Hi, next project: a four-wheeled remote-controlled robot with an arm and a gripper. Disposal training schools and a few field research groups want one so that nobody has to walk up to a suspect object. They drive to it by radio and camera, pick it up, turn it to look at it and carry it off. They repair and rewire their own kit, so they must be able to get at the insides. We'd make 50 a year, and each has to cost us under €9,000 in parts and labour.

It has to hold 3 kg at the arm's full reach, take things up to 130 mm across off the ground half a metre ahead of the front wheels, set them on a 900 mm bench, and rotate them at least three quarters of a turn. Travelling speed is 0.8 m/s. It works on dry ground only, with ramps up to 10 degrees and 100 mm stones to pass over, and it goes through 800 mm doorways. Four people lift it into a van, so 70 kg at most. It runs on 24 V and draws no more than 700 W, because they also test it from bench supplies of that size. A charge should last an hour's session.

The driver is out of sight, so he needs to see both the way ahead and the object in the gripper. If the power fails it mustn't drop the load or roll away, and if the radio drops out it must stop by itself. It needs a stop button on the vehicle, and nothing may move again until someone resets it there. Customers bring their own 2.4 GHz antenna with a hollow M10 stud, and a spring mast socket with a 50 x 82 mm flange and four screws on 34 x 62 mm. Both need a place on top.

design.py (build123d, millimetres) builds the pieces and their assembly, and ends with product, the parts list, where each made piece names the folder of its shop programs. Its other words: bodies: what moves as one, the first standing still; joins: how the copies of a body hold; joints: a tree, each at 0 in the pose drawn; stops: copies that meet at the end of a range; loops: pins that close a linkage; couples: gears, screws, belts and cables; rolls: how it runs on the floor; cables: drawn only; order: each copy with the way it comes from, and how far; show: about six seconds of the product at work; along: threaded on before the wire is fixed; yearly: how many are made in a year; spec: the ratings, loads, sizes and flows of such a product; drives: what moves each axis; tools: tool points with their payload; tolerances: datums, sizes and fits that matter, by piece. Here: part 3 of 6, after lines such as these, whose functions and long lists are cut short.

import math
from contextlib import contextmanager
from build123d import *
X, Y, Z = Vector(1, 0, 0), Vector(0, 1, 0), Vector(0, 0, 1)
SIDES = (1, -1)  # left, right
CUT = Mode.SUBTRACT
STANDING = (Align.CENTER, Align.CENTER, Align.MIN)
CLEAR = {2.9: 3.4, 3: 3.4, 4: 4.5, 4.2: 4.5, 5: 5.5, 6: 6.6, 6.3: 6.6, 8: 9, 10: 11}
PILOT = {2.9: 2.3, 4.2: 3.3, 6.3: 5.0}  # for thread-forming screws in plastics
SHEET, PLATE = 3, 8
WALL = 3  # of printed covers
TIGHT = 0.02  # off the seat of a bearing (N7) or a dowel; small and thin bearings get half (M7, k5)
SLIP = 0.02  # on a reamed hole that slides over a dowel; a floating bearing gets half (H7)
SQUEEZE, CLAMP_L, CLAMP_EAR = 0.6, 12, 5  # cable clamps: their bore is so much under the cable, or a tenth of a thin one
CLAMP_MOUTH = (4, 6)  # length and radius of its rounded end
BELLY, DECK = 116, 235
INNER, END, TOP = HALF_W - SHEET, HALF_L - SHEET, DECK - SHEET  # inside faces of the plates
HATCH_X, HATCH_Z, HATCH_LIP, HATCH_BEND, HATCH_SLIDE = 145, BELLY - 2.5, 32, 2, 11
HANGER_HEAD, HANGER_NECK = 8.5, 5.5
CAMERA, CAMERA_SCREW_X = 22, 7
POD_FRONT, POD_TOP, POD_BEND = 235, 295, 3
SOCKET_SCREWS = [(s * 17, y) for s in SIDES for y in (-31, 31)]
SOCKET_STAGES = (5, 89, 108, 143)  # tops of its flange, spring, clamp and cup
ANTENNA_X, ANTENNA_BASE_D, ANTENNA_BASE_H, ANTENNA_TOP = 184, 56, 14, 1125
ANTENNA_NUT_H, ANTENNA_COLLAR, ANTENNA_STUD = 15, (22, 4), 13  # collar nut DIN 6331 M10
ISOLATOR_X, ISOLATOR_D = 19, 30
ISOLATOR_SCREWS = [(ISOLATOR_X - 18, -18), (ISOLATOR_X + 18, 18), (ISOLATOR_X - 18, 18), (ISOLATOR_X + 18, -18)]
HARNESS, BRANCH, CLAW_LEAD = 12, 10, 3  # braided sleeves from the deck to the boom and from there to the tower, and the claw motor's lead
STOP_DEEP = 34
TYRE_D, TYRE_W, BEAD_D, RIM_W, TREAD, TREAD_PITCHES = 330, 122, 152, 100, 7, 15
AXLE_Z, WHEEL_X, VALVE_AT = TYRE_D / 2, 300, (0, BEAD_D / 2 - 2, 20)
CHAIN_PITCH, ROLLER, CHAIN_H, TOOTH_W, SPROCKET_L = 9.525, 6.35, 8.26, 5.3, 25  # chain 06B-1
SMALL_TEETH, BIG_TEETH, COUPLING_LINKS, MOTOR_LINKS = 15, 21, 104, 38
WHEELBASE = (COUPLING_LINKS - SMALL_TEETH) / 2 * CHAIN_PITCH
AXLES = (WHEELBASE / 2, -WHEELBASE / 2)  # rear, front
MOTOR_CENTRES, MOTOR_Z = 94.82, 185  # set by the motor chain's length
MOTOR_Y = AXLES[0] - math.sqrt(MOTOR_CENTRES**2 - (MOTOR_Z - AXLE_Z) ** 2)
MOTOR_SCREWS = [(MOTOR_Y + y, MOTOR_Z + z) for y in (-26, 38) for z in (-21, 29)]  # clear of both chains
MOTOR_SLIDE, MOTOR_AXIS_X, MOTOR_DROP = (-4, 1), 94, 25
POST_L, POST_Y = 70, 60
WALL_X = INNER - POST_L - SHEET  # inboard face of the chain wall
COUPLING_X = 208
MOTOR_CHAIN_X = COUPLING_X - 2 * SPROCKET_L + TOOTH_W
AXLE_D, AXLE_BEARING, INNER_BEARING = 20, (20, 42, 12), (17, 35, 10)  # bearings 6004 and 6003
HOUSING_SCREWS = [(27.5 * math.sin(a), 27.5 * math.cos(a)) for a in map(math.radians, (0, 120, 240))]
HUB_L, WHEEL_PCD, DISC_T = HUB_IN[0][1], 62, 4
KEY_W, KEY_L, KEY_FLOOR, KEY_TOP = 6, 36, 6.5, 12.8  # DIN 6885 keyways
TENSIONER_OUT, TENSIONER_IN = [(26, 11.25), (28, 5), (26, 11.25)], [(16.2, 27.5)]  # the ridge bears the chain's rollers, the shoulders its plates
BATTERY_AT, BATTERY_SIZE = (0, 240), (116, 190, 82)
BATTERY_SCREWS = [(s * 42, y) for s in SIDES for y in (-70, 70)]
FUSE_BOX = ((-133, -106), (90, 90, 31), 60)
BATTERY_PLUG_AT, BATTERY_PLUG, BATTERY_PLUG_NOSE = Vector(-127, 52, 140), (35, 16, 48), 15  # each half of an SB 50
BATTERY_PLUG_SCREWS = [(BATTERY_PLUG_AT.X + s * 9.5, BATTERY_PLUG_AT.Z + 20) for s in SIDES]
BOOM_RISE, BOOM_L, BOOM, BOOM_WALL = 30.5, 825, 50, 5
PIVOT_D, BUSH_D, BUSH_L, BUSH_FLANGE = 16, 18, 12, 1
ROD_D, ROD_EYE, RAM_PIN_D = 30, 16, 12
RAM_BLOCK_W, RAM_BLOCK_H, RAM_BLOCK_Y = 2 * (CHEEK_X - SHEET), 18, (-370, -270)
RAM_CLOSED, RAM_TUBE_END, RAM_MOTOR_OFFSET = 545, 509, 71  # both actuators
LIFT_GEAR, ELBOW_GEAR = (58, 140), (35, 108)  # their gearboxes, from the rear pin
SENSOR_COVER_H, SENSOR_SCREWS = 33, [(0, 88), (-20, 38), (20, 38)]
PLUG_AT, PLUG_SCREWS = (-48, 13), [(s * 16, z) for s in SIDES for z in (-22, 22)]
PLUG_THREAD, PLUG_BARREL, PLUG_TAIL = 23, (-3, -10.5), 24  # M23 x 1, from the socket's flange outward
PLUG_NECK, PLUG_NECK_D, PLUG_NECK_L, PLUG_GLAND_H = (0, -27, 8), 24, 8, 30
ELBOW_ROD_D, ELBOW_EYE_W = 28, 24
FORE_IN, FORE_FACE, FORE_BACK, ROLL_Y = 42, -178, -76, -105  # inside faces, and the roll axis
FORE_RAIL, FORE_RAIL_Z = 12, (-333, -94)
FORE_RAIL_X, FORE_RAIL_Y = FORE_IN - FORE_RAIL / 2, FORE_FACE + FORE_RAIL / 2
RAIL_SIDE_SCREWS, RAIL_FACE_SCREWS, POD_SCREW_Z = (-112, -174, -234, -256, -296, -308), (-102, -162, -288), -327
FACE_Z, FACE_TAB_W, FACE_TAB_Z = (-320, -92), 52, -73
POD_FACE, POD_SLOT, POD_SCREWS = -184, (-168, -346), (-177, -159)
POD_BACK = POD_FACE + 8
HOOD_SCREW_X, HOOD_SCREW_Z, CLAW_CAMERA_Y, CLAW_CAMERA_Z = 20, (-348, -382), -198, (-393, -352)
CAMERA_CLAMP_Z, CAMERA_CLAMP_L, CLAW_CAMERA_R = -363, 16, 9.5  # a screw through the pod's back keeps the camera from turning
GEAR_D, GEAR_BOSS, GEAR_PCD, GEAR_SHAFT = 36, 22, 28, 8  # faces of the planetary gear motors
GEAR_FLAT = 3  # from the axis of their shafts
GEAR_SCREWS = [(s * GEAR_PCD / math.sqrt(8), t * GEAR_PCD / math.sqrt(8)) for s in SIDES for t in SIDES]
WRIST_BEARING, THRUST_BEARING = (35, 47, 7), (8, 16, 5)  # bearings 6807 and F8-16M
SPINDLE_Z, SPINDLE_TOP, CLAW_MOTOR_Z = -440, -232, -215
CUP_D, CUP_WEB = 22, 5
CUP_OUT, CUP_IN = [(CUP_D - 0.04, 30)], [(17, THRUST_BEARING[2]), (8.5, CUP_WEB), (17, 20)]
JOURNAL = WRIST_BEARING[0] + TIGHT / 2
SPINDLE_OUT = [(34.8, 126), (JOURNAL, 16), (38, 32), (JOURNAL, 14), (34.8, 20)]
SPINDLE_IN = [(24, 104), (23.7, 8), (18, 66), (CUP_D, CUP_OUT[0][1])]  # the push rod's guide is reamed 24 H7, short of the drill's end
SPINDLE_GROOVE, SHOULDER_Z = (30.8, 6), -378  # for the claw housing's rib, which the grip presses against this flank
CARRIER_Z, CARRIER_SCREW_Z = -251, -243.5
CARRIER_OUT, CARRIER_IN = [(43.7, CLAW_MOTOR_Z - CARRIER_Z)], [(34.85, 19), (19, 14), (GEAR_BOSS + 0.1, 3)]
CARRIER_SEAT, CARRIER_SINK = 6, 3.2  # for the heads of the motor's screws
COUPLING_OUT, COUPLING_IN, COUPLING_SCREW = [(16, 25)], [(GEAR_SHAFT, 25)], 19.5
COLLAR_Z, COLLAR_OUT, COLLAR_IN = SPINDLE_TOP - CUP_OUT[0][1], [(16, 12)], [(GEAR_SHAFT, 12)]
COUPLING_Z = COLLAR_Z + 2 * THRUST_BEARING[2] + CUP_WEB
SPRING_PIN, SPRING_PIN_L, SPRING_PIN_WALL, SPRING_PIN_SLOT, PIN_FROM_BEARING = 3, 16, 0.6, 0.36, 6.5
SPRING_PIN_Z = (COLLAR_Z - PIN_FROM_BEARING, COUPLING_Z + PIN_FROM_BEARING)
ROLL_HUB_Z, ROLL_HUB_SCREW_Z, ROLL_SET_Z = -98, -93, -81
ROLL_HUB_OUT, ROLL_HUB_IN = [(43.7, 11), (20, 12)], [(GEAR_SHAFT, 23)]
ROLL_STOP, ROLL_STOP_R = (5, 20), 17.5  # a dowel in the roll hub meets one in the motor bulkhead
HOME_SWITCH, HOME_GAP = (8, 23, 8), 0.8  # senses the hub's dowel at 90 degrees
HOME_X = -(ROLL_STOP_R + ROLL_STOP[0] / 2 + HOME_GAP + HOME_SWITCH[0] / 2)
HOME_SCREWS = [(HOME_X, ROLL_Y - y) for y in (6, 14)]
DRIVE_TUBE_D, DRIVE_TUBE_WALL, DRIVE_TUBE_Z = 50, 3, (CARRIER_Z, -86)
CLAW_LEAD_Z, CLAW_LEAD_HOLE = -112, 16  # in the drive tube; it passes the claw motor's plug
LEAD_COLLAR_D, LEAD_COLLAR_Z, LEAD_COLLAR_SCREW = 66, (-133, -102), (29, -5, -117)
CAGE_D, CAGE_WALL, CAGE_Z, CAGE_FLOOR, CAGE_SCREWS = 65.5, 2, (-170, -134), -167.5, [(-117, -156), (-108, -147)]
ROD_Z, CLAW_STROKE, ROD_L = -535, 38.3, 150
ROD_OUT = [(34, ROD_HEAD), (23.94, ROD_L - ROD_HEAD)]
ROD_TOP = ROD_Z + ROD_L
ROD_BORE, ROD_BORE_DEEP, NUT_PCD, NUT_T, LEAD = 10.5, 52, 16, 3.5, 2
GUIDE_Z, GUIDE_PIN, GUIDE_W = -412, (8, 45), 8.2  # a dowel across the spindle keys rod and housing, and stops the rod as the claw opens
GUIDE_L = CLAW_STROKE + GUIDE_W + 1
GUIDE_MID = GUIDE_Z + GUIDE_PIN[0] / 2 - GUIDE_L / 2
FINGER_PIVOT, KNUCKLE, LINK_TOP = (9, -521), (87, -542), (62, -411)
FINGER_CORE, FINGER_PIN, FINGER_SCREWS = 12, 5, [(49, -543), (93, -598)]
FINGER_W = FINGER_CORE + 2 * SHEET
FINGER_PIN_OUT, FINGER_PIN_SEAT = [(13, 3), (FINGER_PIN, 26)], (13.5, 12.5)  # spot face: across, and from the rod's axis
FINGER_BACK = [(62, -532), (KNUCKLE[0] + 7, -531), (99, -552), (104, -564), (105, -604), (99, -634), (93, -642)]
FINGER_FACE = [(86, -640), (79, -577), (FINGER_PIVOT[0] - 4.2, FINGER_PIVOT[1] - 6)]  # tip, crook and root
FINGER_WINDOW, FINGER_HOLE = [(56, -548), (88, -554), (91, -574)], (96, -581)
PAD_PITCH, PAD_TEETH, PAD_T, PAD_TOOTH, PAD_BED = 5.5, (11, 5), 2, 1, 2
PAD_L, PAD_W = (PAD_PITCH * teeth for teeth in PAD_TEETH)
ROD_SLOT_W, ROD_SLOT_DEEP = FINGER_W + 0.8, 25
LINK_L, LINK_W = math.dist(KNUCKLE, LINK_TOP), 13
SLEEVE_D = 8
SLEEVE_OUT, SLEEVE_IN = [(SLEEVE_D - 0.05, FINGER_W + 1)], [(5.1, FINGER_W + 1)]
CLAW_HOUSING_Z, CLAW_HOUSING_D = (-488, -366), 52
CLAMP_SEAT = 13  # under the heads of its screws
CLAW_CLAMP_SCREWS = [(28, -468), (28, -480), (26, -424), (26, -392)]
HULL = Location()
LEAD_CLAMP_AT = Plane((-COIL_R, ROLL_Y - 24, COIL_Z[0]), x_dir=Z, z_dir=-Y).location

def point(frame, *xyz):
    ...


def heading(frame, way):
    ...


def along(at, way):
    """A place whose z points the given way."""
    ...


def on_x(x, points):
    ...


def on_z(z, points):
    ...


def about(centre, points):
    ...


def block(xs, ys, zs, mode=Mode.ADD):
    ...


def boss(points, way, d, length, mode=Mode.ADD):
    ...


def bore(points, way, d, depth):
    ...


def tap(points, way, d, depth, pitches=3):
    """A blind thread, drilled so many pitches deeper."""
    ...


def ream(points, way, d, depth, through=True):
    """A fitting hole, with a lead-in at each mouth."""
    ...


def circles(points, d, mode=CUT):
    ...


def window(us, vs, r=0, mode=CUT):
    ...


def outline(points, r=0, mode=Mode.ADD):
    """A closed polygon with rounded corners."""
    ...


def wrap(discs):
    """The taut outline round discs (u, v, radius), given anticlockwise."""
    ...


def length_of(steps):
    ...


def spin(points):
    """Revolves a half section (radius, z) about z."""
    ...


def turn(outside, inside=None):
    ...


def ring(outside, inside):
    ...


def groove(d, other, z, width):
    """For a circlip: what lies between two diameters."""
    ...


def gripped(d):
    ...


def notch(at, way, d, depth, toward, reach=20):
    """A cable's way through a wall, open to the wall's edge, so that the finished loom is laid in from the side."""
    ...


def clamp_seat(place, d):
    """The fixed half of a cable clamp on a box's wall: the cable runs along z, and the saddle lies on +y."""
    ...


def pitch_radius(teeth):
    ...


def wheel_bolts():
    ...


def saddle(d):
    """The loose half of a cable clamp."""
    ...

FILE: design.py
def make_camera_pod():
    half, top = FORE_IN - 0.2, FORE_RAIL_Z[0] - 0.5
    with BuildPart() as pod_:
        block((-half, half), (POD_FACE, -152), (-358, top))
        block((-half, half), (POD_FACE, FORE_FACE), (top, FACE_Z[0] - 0.5))
        block((-30, 30), (POD_FACE, POD_BACK), (-392, top))
        block((-28, 28), (POD_BACK, -152), (-358, top), CUT)
        bore([(s * FORE_RAIL_X, POD_FACE, POD_SCREW_Z) for s in SIDES], Y, CLEAR[4], 6)
        bore([(s * HOOD_SCREW_X, POD_FACE, z) for s in SIDES for z in HOOD_SCREW_Z], Y, CLEAR[4.2], 8)
        bore([(0, POD_FACE, HOOD_SCREW_Z[0] + 4)], Y, 8, 8)
        bore([(0, POD_FACE, CAMERA_CLAMP_Z)], Y, PILOT[2.9], POD_BACK - POD_FACE)
        for s in SIDES:
            bore([(s * half, y, POD_SLOT[1]) for y in POD_SCREWS], -s * X, PILOT[4.2], 13)
    return pod_.part


def hood(half, front, bow, low, high, screw_z, brow):
    with BuildPart(mode=Mode.PRIVATE) as body:
        with BuildSketch(Plane.XY.offset(low)):
            with BuildLine():
                Polyline((-half, front + bow), (-half, POD_FACE), (half, POD_FACE), (half, front + bow))
                ThreePointArc((half, front + bow), (0, front), (-half, front + bow))
            make_face()
        extrude(amount=high - low)
        fillet(body.edges().filter_by(GeomType.CIRCLE).sort_by(Axis.Z)[-1], brow)
        fillet([*body.edges().filter_by(Axis.Z).group_by(Axis.Y)[0], body.edges().filter_by(GeomType.CIRCLE).sort_by(Axis.Z)[0]], 5)
        bore([(s * HOOD_SCREW_X, POD_FACE, screw_z) for s in SIDES], -Y, PILOT[4.2], 13)
    add(body.part)


def make_upper_hood():
    with BuildPart() as part:
        hood(41, -221, 10, -369, -333, HOOD_SCREW_Z[0], 18)
        bore([(0, CLAW_CAMERA_Y, CLAW_CAMERA_Z[1])], -Z, 19.4, 20)
        block((-4, 4), (CLAW_CAMERA_Y - 4, POD_FACE), (-356, -339), CUT)
        bore([(0, POD_FACE, CAMERA_CLAMP_Z)], -Y, CLEAR[2.9], POD_FACE - CLAW_CAMERA_Y)
    return part.part


def make_lower_hood():
    with BuildPart() as part:
        hood(39, -217, 5, -401, -370, HOOD_SCREW_Z[1], 8)
        bore([(0, CLAW_CAMERA_Y, CLAW_CAMERA_Z[0])], Z, 19.4, 30)
        bore([(0, CLAW_CAMERA_Y, CLAW_CAMERA_Z[0])], -Z, 15, 10)
    return part.part


# ================================================================ wrist and claw
def make_spindle():
    with BuildPart() as spindle:
        turn(SPINDLE_OUT, SPINDLE_IN)
        groove(SPINDLE_GROOVE[0], 2 * JOURNAL, SHOULDER_Z - SPINDLE_GROOVE[1] - SPINDLE_Z, SPINDLE_GROOVE[1])
        for s in SIDES:
            bore([(0, s * 18, GUIDE_Z - SPINDLE_Z)], -s * Y, GUIDE_PIN[0] + SLIP, 18)
            bore([(s * 18, 0, CARRIER_SCREW_Z - SPINDLE_Z)], -s * X, 4, 18)
    return spindle.part


def make_thrust_cup():
    """A thrust bearing lies on each side of its web; the tips of the carrier's screws keep it from turning."""
    with BuildPart() as cup:
        turn(CUP_OUT, CUP_IN)
        bore([(-CUP_D, 0, CARRIER_SCREW_Z - COLLAR_Z)], X, 5, 2 * CUP_D)
    return cup.part


def make_motor_carrier():
    """The floor of its socket holds the thrust cup down in the spindle."""
    with BuildPart() as carrier:
        turn(CARRIER_OUT, CARRIER_IN)
        floor = CARRIER_IN[0][1]
        bore(on_z(floor, GEAR_SCREWS), Z, CLEAR[3], length_of(CARRIER_OUT) - floor)
        bore(on_z(floor, GEAR_SCREWS), Z, CARRIER_SEAT, CARRIER_SINK)
        bore([(-25, 0, CARRIER_SCREW_Z - CARRIER_Z)], X, CLEAR[4], 50)
        bore([(0, -25, COUPLING_Z + COUPLING_SCREW - CARRIER_Z)], Y, 6, 25)  # way to the coupling's set screw
    return carrier.part


def make_coupling():
    with BuildPart() as coupling:
        turn(COUPLING_OUT, COUPLING_IN)
        bore([(0, -10, COUPLING_SCREW)], Y, 4, 10)
        bore([(-10, 0, PIN_FROM_BEARING)], X, SPRING_PIN, 20)
    return coupling.part


def make_thrust_collar():
    """Under the lower thrust bearing: it takes the lead screw's push when the claw opens, as the coupling takes its pull."""
    with BuildPart() as collar:
        turn(COLLAR_OUT, COLLAR_IN)
        bore([(-10, 0, PIN_FROM_BEARING)], X, SPRING_PIN, 20)
    return collar.part


def make_roll_hub():
    with BuildPart() as hub:
        turn(ROLL_HUB_OUT, ROLL_HUB_IN)
        for s in SIDES:
            tap([(s * 22, 0, ROLL_HUB_SCREW_Z - ROLL_HUB_Z)], -s * X, 4, 11)
        bore([(10, 0, ROLL_SET_Z - ROLL_HUB_Z)], -X, 6, 10)
        ream([(0, ROLL_STOP_R, 0)], Z, ROLL_STOP[0] - TIGHT, ROLL_HUB_OUT[0][1])
    return hub.part


def make_drive_tube():
    low, high = DRIVE_TUBE_Z
    with BuildPart() as tube:
        boss([(0, 0, low)], Z, DRIVE_TUBE_D, high - low)
        bore([(0, 0, low)], Z, DRIVE_TUBE_D - 2 * DRIVE_TUBE_WALL, high - low)
        bore([(-30, 0, z) for z in (CARRIER_SCREW_Z, ROLL_HUB_SCREW_Z)], X, CLEAR[4], 60)
        bore([(0, -30, CLAW_LEAD_Z)], Y, CLAW_LEAD_HOLE, 60)
    return tube.part


def make_lead_collar():
    """The front half; the back half is the same piece turned round. Its spigot lines the drive tube's hole, its groove presses the claw's lead on the tube,
    and its underside is the lid of the cage."""
    (low, high), (x, seat, z), tube = LEAD_COLLAR_Z, LEAD_COLLAR_SCREW, DRIVE_TUBE_D / 2
    wide, mouth, hole = gripped(CLAW_LEAD), CLAMP_MOUTH[0], CLAW_LEAD_HOLE / 2
    with BuildPart() as half:
        boss([(0, 0, low)], Z, LEAD_COLLAR_D, high - low)
        bore([(0, 0, low)], Z, DRIVE_TUBE_D, high - low)
        block((-40, 40), (-0.4, 40), LEAD_COLLAR_Z, CUT)
        boss([(0, DRIVE_TUBE_WALL - tube, CLAW_LEAD_Z)], -Y, CLAW_LEAD_HOLE - 0.5, DRIVE_TUBE_WALL + 1)
        with BuildSketch(Plane.XZ):
            with BuildLine():
                Polyline((wide / 2, low + mouth), (wide / 2, CLAW_LEAD_Z), (-wide / 2, CLAW_LEAD_Z), (-wide / 2, low + mouth))
                for s in SIDES:
                    TangentArc((s * wide / 2, low + mouth), (s * (wide / 2 + 1.5), low), tangent=(0, -1))
                Line((wide / 2 + 1.5, low), (-wide / 2 - 1.5, low))
            make_face()
        extrude(amount=tube + wide, mode=CUT)
        block((-2, 2), (-tube - 4, 0), (CLAW_LEAD_Z - hole, CLAW_LEAD_Z + hole - 2), CUT)  # room for the lead's bend
        bore([(-x, 0, z)], -Y, CLEAR[2.9], -seat)
        notch((-x, seat, z), -Y, 6.2, 20, -X)  # the seat of the screw's head is open to the side
        bore([(x, 0, z)], -Y, PILOT[2.9], 9.5)
    return half.part


def make_lead_cage():
    """A cup round the drive tube, in which the claw's lead coils. The lead comes in along the floor, through a window that passes its plug."""
    (low, high), (x, y, z) = CAGE_Z, LEAD_CLAMP_AT.position
    ear = [(min(row) - 5, max(row) + 5) for row in zip(*CAGE_SCREWS)]
    with BuildPart() as cage:
        boss([(0, ROLL_Y, low)], Z, CAGE_D + 2 * CAGE_WALL, high - low)
        block((0.2 - FORE_IN, FORE_IN - 0.2), *ear)
        block((x, x + 14), (y, y - CLAMP_L), (z - 11, z + 11))
        clamp_seat(LEAD_CLAMP_AT, CLAW_LEAD)
        bore([(0, ROLL_Y, CAGE_FLOOR)], Z, CAGE_D, high - CAGE_FLOOR)
        bore([(0, ROLL_Y, z - 11)], Z, DRIVE_TUBE_D + 2, high - low)
        bore([(0, ROLL_Y, low)], -Z, CAGE_D, 11)
        block((-FORE_IN, x + 2), (y, ROLL_Y - 2), (CAGE_FLOOR, CAGE_FLOOR + 5.5), CUT)
        for s in SIDES:
            bore(on_x(s * FORE_IN, CAGE_SCREWS), -s * X, PILOT[2.9], 7.5)
    return cage.part


def make_lead_clamp():
    return saddle(CLAW_LEAD)


def make_push_rod():
    top = length_of(ROD_OUT)
    with BuildPart() as rod:
        turn(ROD_OUT)
        bore([(0, 0, top)], -Z, ROD_BORE, ROD_BORE_DEEP)
        tap([(s * NUT_PCD / 2, 0, top) for s in SIDES], -Z, 3, 8)
        block((-20, 20), (-ROD_SLOT_W / 2, ROD_SLOT_W / 2), (0, ROD_SLOT_DEEP), CUT)
        bore([(s * FINGER_PIVOT[0], -20, FINGER_PIVOT[1] - ROD_Z) for s in SIDES], Y, FINGER_PIN - TIGHT, 40)
        for s in SIDES:
            bore([(s * FINGER_PIVOT[0], -s * FINGER_PIN_SEAT[1], FINGER_PIVOT[1] - ROD_Z)], -s * Y, FINGER_PIN_SEAT[0], 10)
        with BuildSketch(Plane.XZ):  # for the guide dowel
            with Locations((0, GUIDE_MID - ROD_Z)):
                SlotOverall(GUIDE_L, GUIDE_W, rotation=90)
        extrude(amount=20, both=True, mode=CUT)
    return rod.part


def make_claw_housing():
    """The front half; the back half is the same piece turned round. A rib in the spindle's groove takes the grip, and the guide dowel's ends the torque."""
    (low, high), (x, z), (neck, rib) = CLAW_HOUSING_Z, LINK_TOP, SPINDLE_GROOVE
    with BuildPart() as half:
        boss([(0, 0, low)], Z, CLAW_HOUSING_D, high - low)
        boss([(0, 0, low)], Z, CLAW_HOUSING_D + 4, 9)
        with BuildSketch(Plane.XZ):
            wrap([(-x, z, 9), (0, -418, 20), (x, z, 9), (0, high - 22, 20)])
            window((-33, 33), (low, low + 25), 4, Mode.ADD)
        extrude(amount=FINGER_W / 2)
        boss([(s * u, 0, v) for s in SIDES for u, v in CLAW_CLAMP_SCREWS], -Y, 10.5, CLAMP_SEAT)
        block((-80, 80), (-0.4, 40), (low, high), CUT)
        bore([(0, 0, low)], Z, neck + 0.6, high - low)
        bore([(0, 0, low)], Z, SPINDLE_OUT[0][0], SHOULDER_Z - rib + 0.4 - low)
        bore([(0, 0, SHOULDER_Z)], Z, SPINDLE_OUT[0][0], high - SHOULDER_Z)
        bore([(0, 0, low)], Z, 36, SPINDLE_Z - low)
        bore([(0, 0, low)], Z, 45, 17)
        for wide, deep in ((40, 2.5), (24, 5.5)):  # the closed fingers enter here
            block((-wide, wide), (-ROD_SLOT_W / 2, 0), (low, low + deep), CUT)
        bore([(s * x, 0, z) for s in SIDES], -Y, SLEEVE_D + 0.3, FINGER_W)
        bore([(-u, 0, v) for u, v in CLAW_CLAMP_SCREWS], -Y, CLEAR[2.9], CLAMP_SEAT)
        bore([(-u, -CLAMP_SEAT, v) for u, v in CLAW_CLAMP_SCREWS], -Y, 6.4, 15)
        bore([(u, 0, v) for u, v in CLAW_CLAMP_SCREWS], -Y, PILOT[2.9], 11)
        with BuildSketch(Plane.XZ):
            with Locations((0, GUIDE_Z)):
                SlotCenterToCenter(1.5, GUIDE_W, rotation=90)
        extrude(amount=GUIDE_PIN[1] / 2 + 0.4, mode=CUT)
    return half.part

def pad_place(toward):
    """On the finger's face, from its crook toward the tip or the root; z points out of the face."""
    crook, end = (Vector(x, 0, z) for x, z in (FINGER_FACE[1], toward))
    way = (end - crook).normalized()
    out = way.cross(Y) * math.copysign(1, -way.cross(Y).X)
    return Plane(crook + way * (PAD_L / 2 + 2.9), x_dir=way, z_dir=out).location


PADS_AT = [pad_place(end) for end in FINGER_FACE[::2]]


def finger_outline():
    x, z = FINGER_PIVOT
    outline([(x + 2.3, z + 7), *FINGER_BACK, *FINGER_FACE, (x - 7.5, z), (x - 4.5, z + 7)], 3)
    outline(FINGER_WINDOW, 3, CUT)
    circles([FINGER_HOLE], 3)


def make_finger_cheek():
    with BuildPart() as cheek:
        with BuildSketch(Plane.XZ):
            finger_outline()
            circles([FINGER_PIVOT], FINGER_PIN + 0.05)
            circles([KNUCKLE], SLEEVE_D)
            circles(FINGER_SCREWS, CLEAR[4])
        extrude(amount=SHEET)
    return cheek.part


def make_finger_core():
    with BuildPart() as core:
        with BuildSketch(Plane.XZ):
            finger_outline()
            circles([FINGER_PIVOT], FINGER_PIN + 0.6)
            circles([KNUCKLE], SLEEVE_D + 0.6)
            circles(FINGER_SCREWS, CLEAR[4])
        extrude(amount=FINGER_CORE / 2, both=True)
        with Locations(*PADS_AT):  # beds for the pads, which bear on the cheeks' edges
            Box(PAD_L, PAD_W, PAD_BED, align=STANDING)
    return core.part


def make_finger_pad():
    with BuildPart() as pad:
        Box(PAD_L, PAD_W, PAD_T, align=STANDING)
        with BuildSketch(Plane.XY.offset(PAD_T)):
            with GridLocations(PAD_PITCH, PAD_PITCH, *PAD_TEETH):
                Rectangle(PAD_PITCH - 0.8, PAD_PITCH - 0.8)
        extrude(amount=PAD_TOOTH, taper=25)
    return pad.part


def make_finger_pin():
    return ring(FINGER_PIN_OUT, None)


def make_link():
    with BuildPart() as link:
        with BuildSketch(Plane.XZ):
            with Locations((0, -LINK_L / 2)):
                SlotCenterToCenter(LINK_L, LINK_W, rotation=90)
                SlotOverall(LINK_L - 18, 5, rotation=90, mode=CUT)
            circles([(0, 0), (0, -LINK_L)], 5.2)
        extrude(amount=SHEET / 2, both=True)
    return link.part


def make_link_sleeve():
    return ring(SLEEVE_OUT, SLEEVE_IN)


# ================================================================ bought parts
BUTTON_HEAD = {3: (5.7, 1.65, 2), 4: (7.6, 2.2, 2.5), 5: (9.5, 2.75, 3), 6: (10.5, 3.3, 4), 8: (14, 4.4, 5)}  # across, high, key
CAP_HEAD = {3: (5.5, 3, 2.5), 4: (7, 4, 3), 6: (10, 6, 5)}
NUTS = {4: (7, 5), 5: (8, 6.2), 6: (10, 7), 8: (13, 9.2)}  # across flats, high
WASHERS = {"Washer M4": (4, 12, 1), "Washer M6": (6, 18, 1.6), "Washer M8": (8, 24, 2), "Plain washer M6": (6, 12, 1.6), "Plain washer M8": (8, 16, 1.6),
           "Thick washer M8": (8, 21, 4)}  # thread, across, thick


def hexagon(across, z, height, mode=Mode.ADD):
    with BuildSketch(Plane.XY.offset(z), mode=Mode.PRIVATE) as flats:
        RegularPolygon(across / 2, 6, major_radius=False)
    extrude(flats.sketch, height, mode=mode)


def shank(d, length):
    return [(0, -length), (0.4 * d, -length), (d / 2, 0.1 * d - length), (d / 2, 0)]


def make_button_screw(d, length):
    head, high, key = BUTTON_HEAD[d]
    with BuildPart() as screw:
        spin(shank(d, length) + [(head / 2, 0), (head / 2, 0.15 * high), (0.42 * head, 0.55 * high), (0.65 * key, high), (0, high)])
        hexagon(key, high, -0.6 * high, CUT)
    return screw.part


def make_cap_screw(d, length):
    head, high, key = CAP_HEAD[d]
    with BuildPart() as screw:
        spin(shank(d, length) + [(head / 2, 0), (head / 2, 0.9 * high), (0.45 * head, high), (0, high)])
        hexagon(key, high, -0.55 * high, CUT)
    return screw.part


def make_tapping_screw(d, length):
    head, high = 1.9 * d, 0.83 * d
    with BuildPart() as screw:
        spin([(0, -length), (0.1 * d, -length), (d / 2, 0.8 * d - length), (d / 2, 0), (head / 2, 0), (head / 2, 0.55 * high), (0.33 * head, high), (0, high)])
        for turn_ in (0, 90):
            with Locations(Location((0, 0, high), (0, 0, turn_))):
                Box(d, 0.2 * d, high, mode=CUT)
    return screw.part


def make_set_screw(d, length):
    with BuildPart() as screw:
        spin(shank(d, length) + [(0, 0)])
        hexagon(d / 2, 0, -2.3, CUT)
    return screw.part


def make_wheel_bolt():
    with BuildPart() as bolt:
        spin(shank(8, 16) + [(0, 0)])
        hexagon(13, 0, 5.3)
    return bolt.part


def make_nut(d):
    across, high = NUTS[d]
    with BuildPart() as nut:
        hexagon(across, 0, 0.72 * high)
        boss([(0, 0, 0)], Z, 0.92 * across, high)
        bore([(0, 0, 0)], Z, d, high)
    return nut.part


def make_collar_nut():
    with BuildPart() as nut:
        hexagon(16, 0, ANTENNA_NUT_H)
        boss([(0, 0, 0)], Z, *ANTENNA_COLLAR)
        bore([(0, 0, 0)], Z, 10, ANTENNA_NUT_H)
    return nut.part


def make_washer(d, outside, thick):
    with BuildPart() as washer:
        spin([(d / 2 + 0.2, 0), (outside / 2, 0), (outside / 2, thick), (d / 2 + 0.2, thick)])
    return washer.part


def make_standoff(d, across, length, stud=0):
    with BuildPart() as standoff:
        hexagon(across, 0, length)
        bore([(0, 0, length)], -Z, d, 2.5 * d)
        boss([(0, 0, 0)], -Z, d, stud) if stud else bore([(0, 0, 0)], Z, d, 2.5 * d)
    return standoff.part


def make_dowel(d, length, thread_=0):
    with BuildPart() as dowel:
        Cylinder(d / 2, length, align=STANDING)
        chamfer(dowel.edges().filter_by(GeomType.CIRCLE), d / 10)
        if thread_:  # to pull it by
            bore([(0, 0, length)], -Z, thread_, 8)
    return dowel.part


def make_carriage_bolt():
    with BuildPart() as bolt:
        spin([(0, -90), (3.2, -90), (4, -89.2), (4, -68), (3.6, -68), (3.6, 0), (10, 0), (8.5, 1.5), (5.5, 3.3), (2.5, 4.3), (0, 4.5)])
        block((-4, 4), (-4, 4), (-5, 0))
    return bolt.part


def make_hanger():
    """z = 0 is the face that its shoulder seats on."""
    neck = BELLY - HATCH_Z
    with BuildPart() as screw:
        spin(shank(4, 5) + [(HANGER_NECK / 2, 0), (HANGER_NECK / 2, neck), (HANGER_HEAD / 2, neck), (HANGER_HEAD / 2, neck + 2.4), (0, neck + 2.4)])
        block((-5, 5), (-0.5, 0.5), (neck + 1.2, neck + 2.4), CUT)
    return screw.part


def make_thumb_screw():
    with BuildPart() as screw:
        spin(shank(5, 16) + [(5, 0), (5, 7.5), (10, 7.5), (10, 11), (9.5, 11.5), (0, 11.5)])
        with PolarLocations(10, 24):
            Cylinder(0.5, 24, mode=CUT)
    return screw.part


def make_circlip(seat, thick, wide, lug):
    """As it sits in a groove of that diameter; wide and lug are negative in a bore."""
    with BuildPart() as clip:
        with BuildSketch():
            Circle(seat / 2 + max(wide, 0))
            circles([(0, 0)], seat + 2 * min(wide, 0))
            with PolarLocations(seat / 2 + lug / 2, 2, 252, 72):
                Circle(abs(lug) / 2 - 0.05)
                Circle(1, mode=CUT)
            window((-0.05 * seat, 0.05 * seat), (-seat, 0))
        extrude(amount=thick)
    return clip.part


def make_spring_pin():
    """As fitted; it is 3.4 across when free."""
    with BuildPart() as pin_:
        boss([(0, 0, 0)], -Z, SPRING_PIN, SPRING_PIN_L)
        chamfer(pin_.edges().filter_by(GeomType.CIRCLE), SPRING_PIN_WALL, SPRING_PIN_WALL / 2)
        bore([(0, 0, 0)], -Z, SPRING_PIN - 2 * SPRING_PIN_WALL, SPRING_PIN_L)
        block((-SPRING_PIN_SLOT / 2, SPRING_PIN_SLOT / 2), (-SPRING_PIN, 0), (-SPRING_PIN_L, 0), CUT)
    return pin_.part


def make_key():
    with BuildPart() as key:
        with BuildSketch(Plane.YZ.offset(KEY_FLOOR)):
            SlotOverall(KEY_L, KEY_W, rotation=90)
        extrude(amount=KEY_W)
    return key.part


def make_bearing_ring(size, outer):
    d, outside, wide = size
    split_ = d + 0.32 * (outside - d)
    a, b = (split_ / 2 + 0.05, outside / 2) if outer else (d / 2, split_ / 2)
    with BuildPart() as bearing:
        spin([(a, 0), (b - 0.3, 0), (b, 0.3), (b, wide - 0.3), (b - 0.3, wide), (a, wide)] if outer
             else [(a + 0.3, 0), (b, 0), (b, wide), (a + 0.3, wide), (a, wide - 0.3), (a, 0.3)])
    return bearing.part


def make_thrust_washer(turning):
    d, outside, high = THRUST_BEARING
    low, top, inside, rim = (0.3 * high, high, d / 2, outside / 2 - 0.1) if turning else (0, 0.3 * high, d / 2 + 0.1, outside / 2)
    with BuildPart() as washer:
        spin([(inside, low), (rim, low), (rim, top), (inside, top)])
    return washer.part


def make_bush():
    r, out, end = PIVOT_D / 2, BUSH_D / 2 + TIGHT, BUSH_FLANGE - BUSH_L
    with BuildPart() as bush:
        spin([(r, end), (out - 0.45, end), (out, end + 0.8), (out, 0), (12, 0), (12, BUSH_FLANGE), (r + 0.3, BUSH_FLANGE), (r, 0.7)])
    return bush.part


def make_tyre():
    """Bow-tie knobs along the crown, staggered ones beside them, and lugs on the shoulders."""
    bead, crown, half = BEAD_D / 2, TYRE_D / 2 - TREAD, TYRE_W / 2
    skin = [(bead + 13, RIM_W / 2), (112, half), (138, half - 2), (152, 42), (crown, 0)]
    room = [(bead + 13, RIM_W / 2 - 9), (112, half - 6), (135, half - 8), (146, 39), (crown - 7, 0)]
    bow_tie = [(-10, -18), (10, -18), (10, -9), (5.5, -4), (5.5, 4), (10, 9), (10, 18), (-10, 18), (-10, 9), (-5.5, 4), (-5.5, -4), (-10, -9)]
    lug = [(-10, -11), (10, -11), (7, -2), (11, 4), (11, 11), (-11, 11), (-11, 4), (-7, -2)]
    with BuildPart() as tyre:
        with BuildSketch(Plane.XZ):
            with BuildLine():
                for wall in (skin, room):
                    Spline(*wall, *[(r, -z) for r, z in wall[-2::-1]])
                for s in SIDES:
                    Polyline(*[(r, s * z) for r, z in (skin[0], (bead, skin[0][1]), (bead, room[0][1]), room[0])])
            make_face()
        revolve(axis=Axis.Z)
        knobs = [(bow_tie, 0, TYRE_D / 2 - 0.3, 0, 0)]
        for s in SIDES:
            knobs += [(bow_tie, 0.5, TYRE_D / 2 - 3.4, s * 25, s * 9), ([(u, s * v) for u, v in lug], 0, TYRE_D / 2 - 9, s * 47, s * 30),
                      ([(u, s * v * 0.7) for u, v in lug], 0.5, TYRE_D / 2 - 22, s * 60, s * 62)]
        blocks = []
        for shape, stagger, r, z, lean in knobs:
            with BuildSketch(Plane((r, 0, z), x_dir=Y, z_dir=X.rotate(Axis.Y, -lean)), mode=Mode.PRIVATE) as top:
                outline(shape)
            knob = extrude(top.sketch, -TREAD - 3.5, dir=X.rotate(Axis.Y, -lean), mode=Mode.PRIVATE)
            blocks += [knob.rotate(Axis.Z, (k + stagger) * 360 / TREAD_PITCHES) for k in range(TREAD_PITCHES)]
        add(blocks)
    return tyre.part


def make_rim():
    bead, half = BEAD_D / 2, RIM_W / 2
    side = [(bead, 18), (bead, half), (bead + 11, half), (bead + 12, half + 4), (bead + 9.5, half + 4.5), (bead + 8.5, half + 2),
            (bead - 2, half + 2), (bead - 3, 30), (bead - 10, 24), (bead - 14, 6), (bead - 20, DISC_T / 2), (18, DISC_T / 2)]
    with BuildPart() as rim:
        spin(side + [(r, -z) for r, z in side[::-1]])
        bore(on_z(-DISC_T, wheel_bolts()), Z, CLEAR[8], 2 * DISC_T)
        bore([VALVE_AT], Z - Y, 10, 14)
    return rim.part


def make_valve():
    with BuildPart() as valve:
        boss([VALVE_AT], Z - Y, 10, 18)
        boss([VALVE_AT], Z - Y, 8, 44)
    return valve.part


def make_sprocket(teeth):
    """A tooth gap and the keyway point along x; the hub stands on +z."""
    r, seat = pitch_radius(teeth), 0.51 * ROLLER
    with BuildPart() as sprocket:
        with BuildSketch(Plane.XY.offset(-TOOTH_W / 2)):
            Circle(r + 2)
            with PolarLocations(r, teeth):
                Circle(seat, mode=CUT)
                Polygon((-1.2, -3), (3, -4.7), (3, 4.7), (-1.2, 3), align=None, mode=CUT)
        extrude(amount=TOOTH_W)
        boss([(0, 0, 0)], Z, 34, SPROCKET_L - TOOTH_W / 2)
        bore([(0, 0, -TOOTH_W)], Z, AXLE_D, 2 * SPROCKET_L)
        block((0, KEY_TOP), (-KEY_W / 2, KEY_W / 2), (-TOOTH_W, SPROCKET_L), CUT)
        bore([(KEY_TOP - 1, 0, SPROCKET_L / 2)], X, 6, 10)
    return sprocket.part


def chain_path(first, second, centres, links, rise):
    """The rollers round two sprockets on the x axis. That axis rises by an angle, and a tooth gap of the first points straight up."""
    r1, r2 = pitch_radius(first), pitch_radius(second)
    a = math.asin((r1 - r2) / centres)
    run, far = centres * math.cos(a) / CHAIN_PITCH, second * (0.5 - a / math.pi)
    rollers = []
    for k in [n + (rise - a) * first / math.tau for n in range(links)]:
        if k < run:
            rollers.append(Vector(r1 * math.sin(a), r1 * math.cos(a)) + Vector(math.cos(a), -math.sin(a)) * k * CHAIN_PITCH)
        elif k < run + far:
            rollers.append(Vector(centres, 0) + Vector(0, r2).rotate(Axis.Z, -math.degrees(a) - (k - run) * 360 / second))
        elif k < 2 * run + far:
            rollers.append(Vector(centres + r2 * math.sin(a), -r2 * math.cos(a)) - Vector(math.cos(a), math.sin(a)) * (k - run - far) * CHAIN_PITCH)
        else:
            rollers.append(Vector(0, r1).rotate(Axis.Z, -math.degrees(a) + (links - k) * 360 / first))
    return rollers


COUPLING_CHAIN = (SMALL_TEETH, SMALL_TEETH, WHEELBASE, COUPLING_LINKS, 0)
MOTOR_CHAIN = (BIG_TEETH, SMALL_TEETH, MOTOR_CENTRES, MOTOR_LINKS, math.asin((MOTOR_Z - AXLE_Z) / MOTOR_CENTRES))


def make_chain(first, second, centres, links, rise):
    discs = [(0, 0, pitch_radius(first)), (centres, 0, pitch_radius(second))]
    with BuildPart() as chain:
        for grow, mode in ((CHAIN_H / 2, Mode.ADD), (-CHAIN_H / 2, CUT)):
            with BuildSketch():
                wrap([(u, v, r + grow) for u, v, r in discs])
            extrude(amount=5.4, both=True, mode=mode)
        block((-50, centres + 50), (-50, 50), (-2.86, 2.86), CUT)
        boss([p - 2.86 * Z for p in chain_path(first, second, centres, links, rise)], Z, ROLLER, 5.72)
    return chain.part


def motor_holes(side):
    return [(MOTOR_Z - z, side * (y - MOTOR_Y), 0) for y, z in MOTOR_SCREWS]


def make_drive_motor(side):
    """Worm gearbox, motor, brake and encoder; the output shaft is z, from the mounting face, and x points down."""
    back = MOTOR_AXIS_X - WALL_X
    with BuildPart() as motor:
        with BuildSketch():
            window((-36, 33), (-side * 33, side * 45), 6, Mode.ADD)
        extrude(amount=-24)
        with BuildSketch(Plane.XY.offset(-24)):
            window((-33, 54), (-33, 33), 10, Mode.ADD)
        extrude(amount=-62)
        boss([(MOTOR_DROP, side * 33, back)], side * Y, 60, 130)
        boss([(MOTOR_DROP, side * 163, back)], side * Y, 56, 28)
        boss([(MOTOR_DROP, side * 191, back)], side * Y, 38, 14)
        bore([(0, 0, 0)], -Z, AXLE_D + 0.1, 24)
        bore(motor_holes(side), -Z, 6, 13)
    return motor.part


def make_drive_shaft():
    start = MOTOR_CHAIN_X - WALL_X - TOOTH_W / 2
    with BuildPart() as shaft:
        boss([(0, 0, -23)], Z, AXLE_D, 23 + start + SPROCKET_L)
        block((0, KEY_FLOOR + KEY_W), (-KEY_W / 2, KEY_W / 2), (start + 1, start + SPROCKET_L - 1))  # its key
    return shaft.part


def ram_case(gear, motor_d, motor_end, tube_d, rod_d, eye_w):
    """A parallel-motor actuator: the rear pin lies along x at the origin, the rod points to +z and the motor lies at +y."""
    with BuildPart(mode=Mode.PRIVATE) as case:
        with BuildSketch(Plane.XY.offset(gear[0])):
            wrap([(0, 0, 28), (0, RAM_MOTOR_OFFSET, motor_d / 2 + 2)])
        extrude(amount=gear[1] - gear[0])
        fillet(case.edges().group_by(Axis.Z)[0] + case.edges().group_by(Axis.Z)[-1], 3)
        with BuildSketch(Plane.XY.offset(gear[0] + 42)):
            wrap([(0, 0, 29.5), (0, RAM_MOTOR_OFFSET, motor_d / 2 + 3.5)])  # the gearbox's joint
        extrude(amount=4)
        boss([(0, RAM_MOTOR_OFFSET, gear[1])], Z, motor_d, motor_end - gear[1])
        fillet(case.edges().group_by(Axis.Z)[-1], 3)
        boss([(0, RAM_MOTOR_OFFSET, motor_end)], Z, 26, 4)
        boss([(0, RAM_MOTOR_OFFSET + s * (motor_d / 2 - 8), motor_end) for s in SIDES], Z, 8, 2.5)
        boss([(0, 0, gear[1])], Z, tube_d + 10, 36)
        boss([(0, 0, gear[1])], Z, tube_d, RAM_TUBE_END - gear[1])
        boss([(0, 0, RAM_TUBE_END - 22)], Z, tube_d + 4, 22)
        block((-eye_w / 2, eye_w / 2), (-14, 14), (0, gear[0]))
        boss([(-eye_w / 2, 0, 0)], X, 28, eye_w)
        bore([(-eye_w / 2, 0, 0)], X, RAM_PIN_D + 0.1, eye_w)
        bore([(0, 0, RAM_TUBE_END)], -Z, rod_d + 0.1, RAM_TUBE_END - gear[1])
    add(case.part)


def make_lift_ram():
    with BuildPart() as case:
        ram_case(LIFT_GEAR, 76, 275, 46, ROD_D, RAM_BLOCK_W - 18)
        bore(on_z(LIFT_GEAR[0], SENSOR_SCREWS), Z, 3, 10)
        boss([(0, 60, LIFT_GEAR[0])], -Z, 24, 20)  # potentiometer
        boss([(0, RAM_MOTOR_OFFSET, LIFT_GEAR[1] + 6)], Z, 78, 4)  # the motor's joint
    return case.part


def make_elbow_ram():
    with BuildPart() as case:
        ram_case(ELBOW_GEAR, 70, 288, 42, ELBOW_ROD_D, BOOM - 18)
        boss([(0, RAM_MOTOR_OFFSET, ELBOW_GEAR[1] + 30)], Z, 72, 4)  # the motor's joint
    return case.part


def ram_rod(d, eye):
    """The eye lies along x at the origin."""
    spin([(0, 150 - RAM_CLOSED), (d / 2, 150 - RAM_CLOSED), (d / 2, 13), (d / 2 - 3, 16), (0, 16)])
    bore([(-d, 0, 0)], X, eye + 0.1, 2 * d)


def make_lift_rod():
    with BuildPart() as rod:
        ram_rod(ROD_D, ROD_EYE)
    return rod.part


def make_elbow_rod():
    with BuildPart() as rod:
        ram_rod(ELBOW_ROD_D, RAM_PIN_D)
        for s in SIDES:
            block((s * ELBOW_EYE_W / 2, s * ELBOW_ROD_D), (-20, 20), (-48, 20), CUT)
    return rod.part


def make_gear_motor(gear):
    """The face lies on z = 0, and the motor stands above it."""
    with BuildPart() as motor:
        top = gear + 57
        spin([(4.05, 7), (4.05, -2.5), (GEAR_BOSS / 2, -2.5), (GEAR_BOSS / 2, 0), (GEAR_D / 2, 0), (GEAR_D / 2, gear), (17.7, gear), (17.7, top), (0, top), (0, 7)])
        bore(on_z(0, GEAR_SCREWS), Z, 3, 7)
        boss([(0, 0, top)], Z, 32, 14)  # encoder
        block((-7, 7), (-12, -7), (top + 14, top + 19))  # plug
    return motor.part


def make_gear_shaft():
    with BuildPart() as shaft:
        boss([(0, 0, 6.5)], -Z, GEAR_SHAFT, 26.5)
        block((-4, 4), (-4, -GEAR_FLAT), (-20, -5), CUT)
    return shaft.part


def make_lead_screw():
    top = COUPLING_Z + 11.5
    with BuildPart() as screw:
        boss([(0, 0, top)], -Z, 8, top - ROD_TOP + 10)
        bore([(-4, 0, z) for z in SPRING_PIN_Z], X, SPRING_PIN, 8)
    return screw.part


def make_lead_nut():
    with BuildPart() as nut:
        spin([(4.03, -10), (5.1, -10), (5.1, 0), (11, 0), (11, NUT_T), (4.03, NUT_T)])
        bore([(s * NUT_PCD / 2, 0, 0) for s in SIDES], Z, CLEAR[3], NUT_T)
    return nut.part


def make_antenna_spring():
    """Stud, coil spring and mast tube, from the top of the collar nut; the lead comes out through the stud."""
    coils = [(r, 8 + 3.5 * k) for k, r in enumerate([10, 12.5] * 13 + [10])]
    with BuildPart() as spring:
        spin([(0, -ANTENNA_STUD), (5, -ANTENNA_STUD), (5, 0), (13, 0), (13, 8), *coils, (13, 99), (13, 112), (10, 112), (10, 283), (0, 283)])
    return spring.part


def make_antenna():
    top = ANTENNA_TOP - POD_TOP - ANTENNA_NUT_H
    with BuildPart() as radome:
        spin([(0, 283), (11, 283), (11, top - 22), (12.5, top - 22), (12.5, top - 2), (10.5, top), (0, top)])
    return radome.part


def make_socket_flange():
    with BuildPart() as flange:
        with BuildSketch():
            RectangleRounded(50, 82, 12)
            circles(SOCKET_SCREWS, CLEAR[4.2])
        extrude(amount=SOCKET_STAGES[0])
    return flange.part


def make_socket_spring():
    coils = [(r, SOCKET_STAGES[0] + 3.5 * k) for k, r in enumerate([16.5, 20] * 12 + [16.5])]
    with BuildPart() as spring:
        spin([(0, SOCKET_STAGES[0]), *coils, (0, SOCKET_STAGES[1])])
    return spring.part


def make_socket_clamp():
    low, high = SOCKET_STAGES[1:3]
    with BuildPart() as clamp:
        boss([(0, 0, low)], Z, 36, high - low)
        boss([(0, 0, low + 5)], X, 9, 26)
        with BuildSketch(Plane.YZ.offset(23)):
            wrap([(0, low + 5, 10), (0, low - 28, 4)])  # clamping lever
        extrude(amount=7)
    return clamp.part


def make_socket_cup():
    low, high = SOCKET_STAGES[2:]
    with BuildPart() as cup:
        spin([(0, low), (18.5, low), (18.5, high - 1), (17.5, high), (13, high), (13, low + WALL), (0, low + WALL)])
    return cup.part


def make_isolator():
    with BuildPart() as switch:
        with BuildSketch():
            RectangleRounded(44, 44, 3)
            circles([(x - ISOLATOR_X, y) for x, y in ISOLATOR_SCREWS], CLEAR[3])
        extrude(amount=3)
        boss([(0, 0, 0)], -Z, ISOLATOR_D, 20)
        bore([(0, 0, 3)], -Z, 8, 12)
    return switch.part


def make_isolator_knob():
    with BuildPart() as knob:
        spin([(0, -9), (4, -9), (4, 3), (20, 3), (20, 20), (17, 24), (0, 24)])
        block((-5, 5), (-19, 19), (10, 32))
    return knob.part


def make_stop_button():
    with BuildPart() as button:
        spin([(0, -STOP_DEEP), (10.5, -STOP_DEEP), (10.5, -13), (11, -13), (11, 0), (14.5, 0), (14.5, 11), (9, 11), (9, 19), (0, 19)])
    return button.part


def make_stop_head():
    with BuildPart() as head:
        spin([(0, 19), (21, 19), (21, 32), (18, 37), (3.5, 38.6), (3.5, 40), (2, 41), (0, 41)])  # with the screw in its crown
        with PolarLocations(23.5, 8):
            Cylinder(4, 90, mode=CUT)
    return head.part


def make_stop_nut():
    with BuildPart() as nut:
        spin([(11, 0), (14, 0), (14, 6), (11, 6)])
    return nut.part


def make_panel_nut(across, high):
    with BuildPart() as nut:
        hexagon(across, 0, high)
        bore([(0, 0, 0)], Z, 16, high)
    return nut.part


def make_reset_button():
    with BuildPart() as button:
        spin([(0, -26), (7, -26), (7, -15), (8, -15), (8, 0), (9, 0), (9, 1.2), (8.2, 2), (6, 2), (6, 2.3), (0, 2.3)])
        for x in (-4, 0, 4):
            block((x - 0.25, x + 0.25), (-1.4, 1.4), (-33, -26))
    return button.part


def make_charge_socket():
    with BuildPart() as socket:
        spin([(0, -19), (3.5, -19), (3.5, -15), (8, -15), (8, 0), (10, 0), (10, 4), (6, 4), (6, -5), (4.2, -5), (4.2, 3.5), (0, 3.5)])
        bore([(s * 1.95, t * 1.95, 3.5) for s in SIDES for t in SIDES], -Z, 1, 8)
    return socket.part


def make_elbow_socket():
    """z = 0 is the back of the wall that it stands in."""
    with BuildPart() as socket:
        spin([(0, -12), (4.5, -12), (4.5, -7.5), (8, -7.5), (8, -2.5), (9.5, -2.5), (9.5, 0), (8, 0), (8, 11.5), (6.6, 11.5), (6.6, 1), (0, 1)])
    return socket.part


def make_elbow_plug():
    """Plugged in, about its socket's origin."""
    with BuildPart() as plug:
        spin([(0, 1), (6.45, 1), (6.45, 11.5), (8, 11.5), (8, 4.5), (9.5, 4.5), (9.5, 15), (8.5, 15), (8.5, 29), (5.5, 32), (5.5, 40), (0, 40)])
        block((-8.5, 8.5), (-2.5, 2.5), (34, 39))  # cable clamp
    return plug.part


def make_home_switch():
    wide, long, high = HOME_SWITCH
    with BuildPart() as switch:
        block((HOME_X - wide / 2, HOME_X + wide / 2), (ROLL_Y + wide / 2 - long, ROLL_Y + wide / 2), (-high, 0))
        bore(on_z(0, HOME_SCREWS), -Z, CLEAR[3], high)
    return switch.part


def make_battery_plug():
    """One of two like halves; the leads enter at z = 0."""
    wide, thick, long = BATTERY_PLUG
    with BuildPart() as half:
        Box(wide, thick, long, align=STANDING)
        fillet(half.edges().filter_by(Axis.Z), 2)
        block((-wide, wide), (0, thick), (long - BATTERY_PLUG_NOSE, long), CUT)
        bore([(x - BATTERY_PLUG_AT.X, -thick, z - BATTERY_PLUG_AT.Z) for x, z in BATTERY_PLUG_SCREWS], Y, 3.6, 2 * thick)
    return half.part


def terminal_places(size, count):
    wide, long, high = size
    return [Vector((k + 0.5) * (wide - 12) / count + 6 - wide / 2, 6 - long / 2, high / 2) for k in range(count)]


def make_box(size, pitch, fins=0, terminals=0):
    """A bought electrical unit with two M4 holes in its base, cooling fins on top and a row of terminals toward the nose."""
    wide, long, high = size
    with BuildPart() as box:
        with BuildSketch():
            RectangleRounded(wide, long, min(wide, long) / 10)
        extrude(amount=high)
        chamfer(box.edges().group_by(Axis.Z)[-1], min(wide, long) / 20)
        bore([(s * pitch / 2, 0, 0) for s in SIDES], Z, 4, 8)
        if fins:
            with Locations((0, 0, high)):
                with GridLocations((wide - 12) / fins, 1, fins, 1):
                    Box((wide - 12) / fins / 2, long, 16, mode=CUT)
        if terminals:
            block((4 - wide / 2, wide / 2 - 4), (-long / 2, 12 - long / 2), (high / 2, high), CUT)
            boss(terminal_places(size, terminals), Z, 6, 4)
    return box.part


def make_fuse_box():
    _, size, pitch = FUSE_BOX
    with BuildPart() as box:
        add(make_box(size, pitch, terminals=6))
        with Locations((0, 6, size[2])):
            with GridLocations(32, 19, 2, 3):
                Box(24, 12, 2, mode=CUT)  # a window over each fuse
    return box.part


def make_battery():
    with BuildPart() as pack:
        Box(*BATTERY_SIZE, align=STANDING)
        fillet(pack.edges().filter_by(Axis.Z), 8)
        bore(on_z(0, BATTERY_SCREWS), Z, 4, 8)
        boss([(x, -BATTERY_SIZE[1] / 2, 66) for x in (-30, -10)], -Y, 12, 6)
    return pack.part


def make_nose_camera():
    with BuildPart() as camera:
        block((-CAMERA / 2, CAMERA / 2), (-14, 0), (-CAMERA / 2, CAMERA / 2))
        boss([(0, -14, 0)], -Y, 15, 12)
        bore([(s * CAMERA_SCREW_X, 0, 0) for s in SIDES], -Y, 3, 7)
    return camera.part


def make_claw_camera():
    with BuildPart() as camera:
        spin([(0, -2), (6.5, -2), (6.5, 0), (CLAW_CAMERA_R, 0), (CLAW_CAMERA_R, 40.8), (0, 40.8)])
    return camera.part


def make_lamp_bar():
    with BuildPart() as lamp:
        block((-27, 27), (1, 10), (3, 11))
        boss([(x, 1, 7) for x in (-18, -6, 6, 18)], -Y, 6, 0.8)
    return lamp.part


def make_grommet(hole, inside, wall=SHEET):
    """For a wall that stands on z = 0."""
    r, lip = hole / 2, hole / 2 + 1.2
    with BuildPart() as grommet:
        spin([(inside / 2, -1.2), (lip, -1.2), (lip, 0), (r, 0), (r, wall), (lip, wall), (lip, wall + 1.2), (inside / 2, wall + 1.2)])
    return grommet.part


def make_harness_socket():
    """y = 0 is its flange's back."""
    flange, end = PLUG_BARREL
    with BuildPart() as socket:
        with BuildSketch(Plane.XZ):
            RectangleRounded(41, 54, 4)
            circles(PLUG_SCREWS, CLEAR[2.9])
        extrude(amount=-flange)
        boss([(0, 0, 0)], -Y, PLUG_THREAD, -end)
        boss([(0, 0, 0)], Y, 19, PLUG_TAIL)
        bore([(0, end, 0)], Y, 19, flange - end)
    return socket.part


def make_harness_plug():
    """Plugged in, about its socket's origin."""
    (flange, end), (_, y, z) = PLUG_BARREL, PLUG_NECK
    with BuildPart() as plug:
        block((-12.5, 12.5), (y - 13, end - 1), (-18, z))
        fillet(plug.edges().filter_by(Axis.X).group_by(Axis.Y)[0].sort_by(Axis.Z)[0], 16)
        boss([PLUG_NECK], Z, PLUG_NECK_D, PLUG_NECK_L)
        boss([(0, end - 1, 0)], Y, 28, flange - end + 0.5)
        bore([(0, end, 0)], Y, PLUG_THREAD, -end)
        boss([(0, end, 0)], Y, 18.8, flange - end - 0.5)
    return plug.part


# ================================================================ build sheet: every copy, in the order of assembly
# Every machine screw and set screw that has no lock nut is set with medium threadlocker; chains, lead screw and push rod are greased.
PLACES, BODIES, JOINS, ORDER = {}, {"hull": []}, [], []
HAND = {1: "left", -1: "right"}
OVER, ROUND = Rot(0, 180, 0), Rot(0, 0, 180)


def xyz(vector):
    return [round(v, 4) for v in Vector(vector)]


class Bench:
    """A sub-assembly, in the frame of one link."""

    def __init__(self, name, body="hull", frame=HULL):
        self.name, self.body, self.frame, self.steps = name, body, frame, []

    def copy(self, kind, place=HULL, body=None):
        PLACES.setdefault(kind, []).append(self.frame * (place if isinstance(place, Location) else Pos(*place)))
        name = f"{kind}-{len(PLACES[kind])}"
        BODIES.setdefault(body or self.body, []).append(name)
        return name

    def step(self, names, way=Z, travel=100):
        """The copies come from the given way, or back along a list of moves; without either they are laid in place, like a chain."""
        if isinstance(way, list):
            self.steps.append({"put": names, "path": [xyz(heading(self.frame, move)) for move in way]})
        else:
            self.steps.append({"put": names, **({"from": xyz(heading(self.frame, way)), "travel": travel} if way else {"in_place": "wound"})})
        return names

    def put(self, kind, *places, way=Z, travel=100, body=None):
        return self.step([self.copy(kind, place, body) for place in places or [HULL]], way, travel)

    def screws(self, kind, points, way, body=None):
        """Screws, nuts or washers that face the given way."""
        return self.put(kind, *[along(at, way) for at in points], way=way, travel=90, body=body)

    def pressed(self, kind, points, way, seats, body=None):
        """Dowels and pins that stand on the given points and come from the way that they face."""
        for name in self.screws(kind, points, way, body):
            JOINS.extend([name, seat, "press"] for seat in seats)

    def bearing(self, size, place, way, body, shaft=None, seat=None, travel=40):
        """Its inner ring turns with the given body; it is pressed on the shaft and into the seat that are named."""
        rings = self.step([self.copy(f"Bearing {size} inner", place, body), self.copy(f"Bearing {size} outer", place)], way, travel)
        JOINS.extend([ring_, held, "press"] for ring_, held in zip(rings, (shaft, seat)) if held)

    def fit(self, other, way=Z, travel=300):
        ORDER.append({"group": other.name, "steps": other.steps})
        self.step(["@" + other.name], way, travel)


def nth(kind, body, k=0):
    return [name for name in BODIES[body] if name.startswith(kind + "-")][k]


def plate_at(side, x, thickness, y=0):
    """For a plate that is drawn from x = 0 toward +x, with its inboard face at side * x."""
    return Pos(x if side > 0 else -x - thickness, y, 0)


def on_shaft(side, x, y, z=AXLE_Z, key=Z, way=1):
    return Plane((side * x, y, z), x_dir=key, z_dir=way * side * X).location


def chain_at(side, x, chain):
    rise = chain[-1]
    return Plane((side * x, AXLES[0], AXLE_Z), x_dir=(0, -math.cos(rise), math.sin(rise)), z_dir=-X).location


def far_gap(chain):
    """The way that a tooth gap of the chain's second sprocket points."""
    return heading(chain_at(1, 0, chain), max(chain_path(*chain), key=lambda roller: roller.X) - chain[2] * X).normalized()


def housings(bench, kind, side, x, way):
    for y in AXLES:
        bench.put(kind, on_shaft(side, x, y, way=way), way=way * side * X)
        bench.screws("Screw M5x16", on_x(side * x, about((y, AXLE_Z), HOUSING_SCREWS)), -way * side * X)


def sprocket(bench, teeth, place, way, body):
    bench.put(f"Sprocket {teeth}", place, way=way, body=body)
    key = heading(place, X)
    bench.screws("Set screw M6x6", [point(place, KEY_FLOOR + KEY_W + 6, 0, SPROCKET_L / 2)], key, body)


def washed(bench, screw, washer, points, way, body=None):
    """Screws or nuts on washers."""
    bench.screws(washer, points, way, body)
    bench.screws(screw, [Vector(at) + WASHERS[washer][2] * way for at in points], way, body)


def end_screw(bench, at, way, d=8, body=None):
    washed(bench, {8: "Screw M8x16", 6: "Screw M6x12"}[d], f"Washer M{d}", [at], way, body)


def roller(name, axle, out, y, z):
    bench, at = Bench(name), Vector(0, y, z)
    bench.screws(axle, [at + (INNER - POST_L) * out], out)
    bench.screws("Tensioner", [at + (COUPLING_X - length_of(TENSIONER_OUT) / 2) * out], out)
    return bench
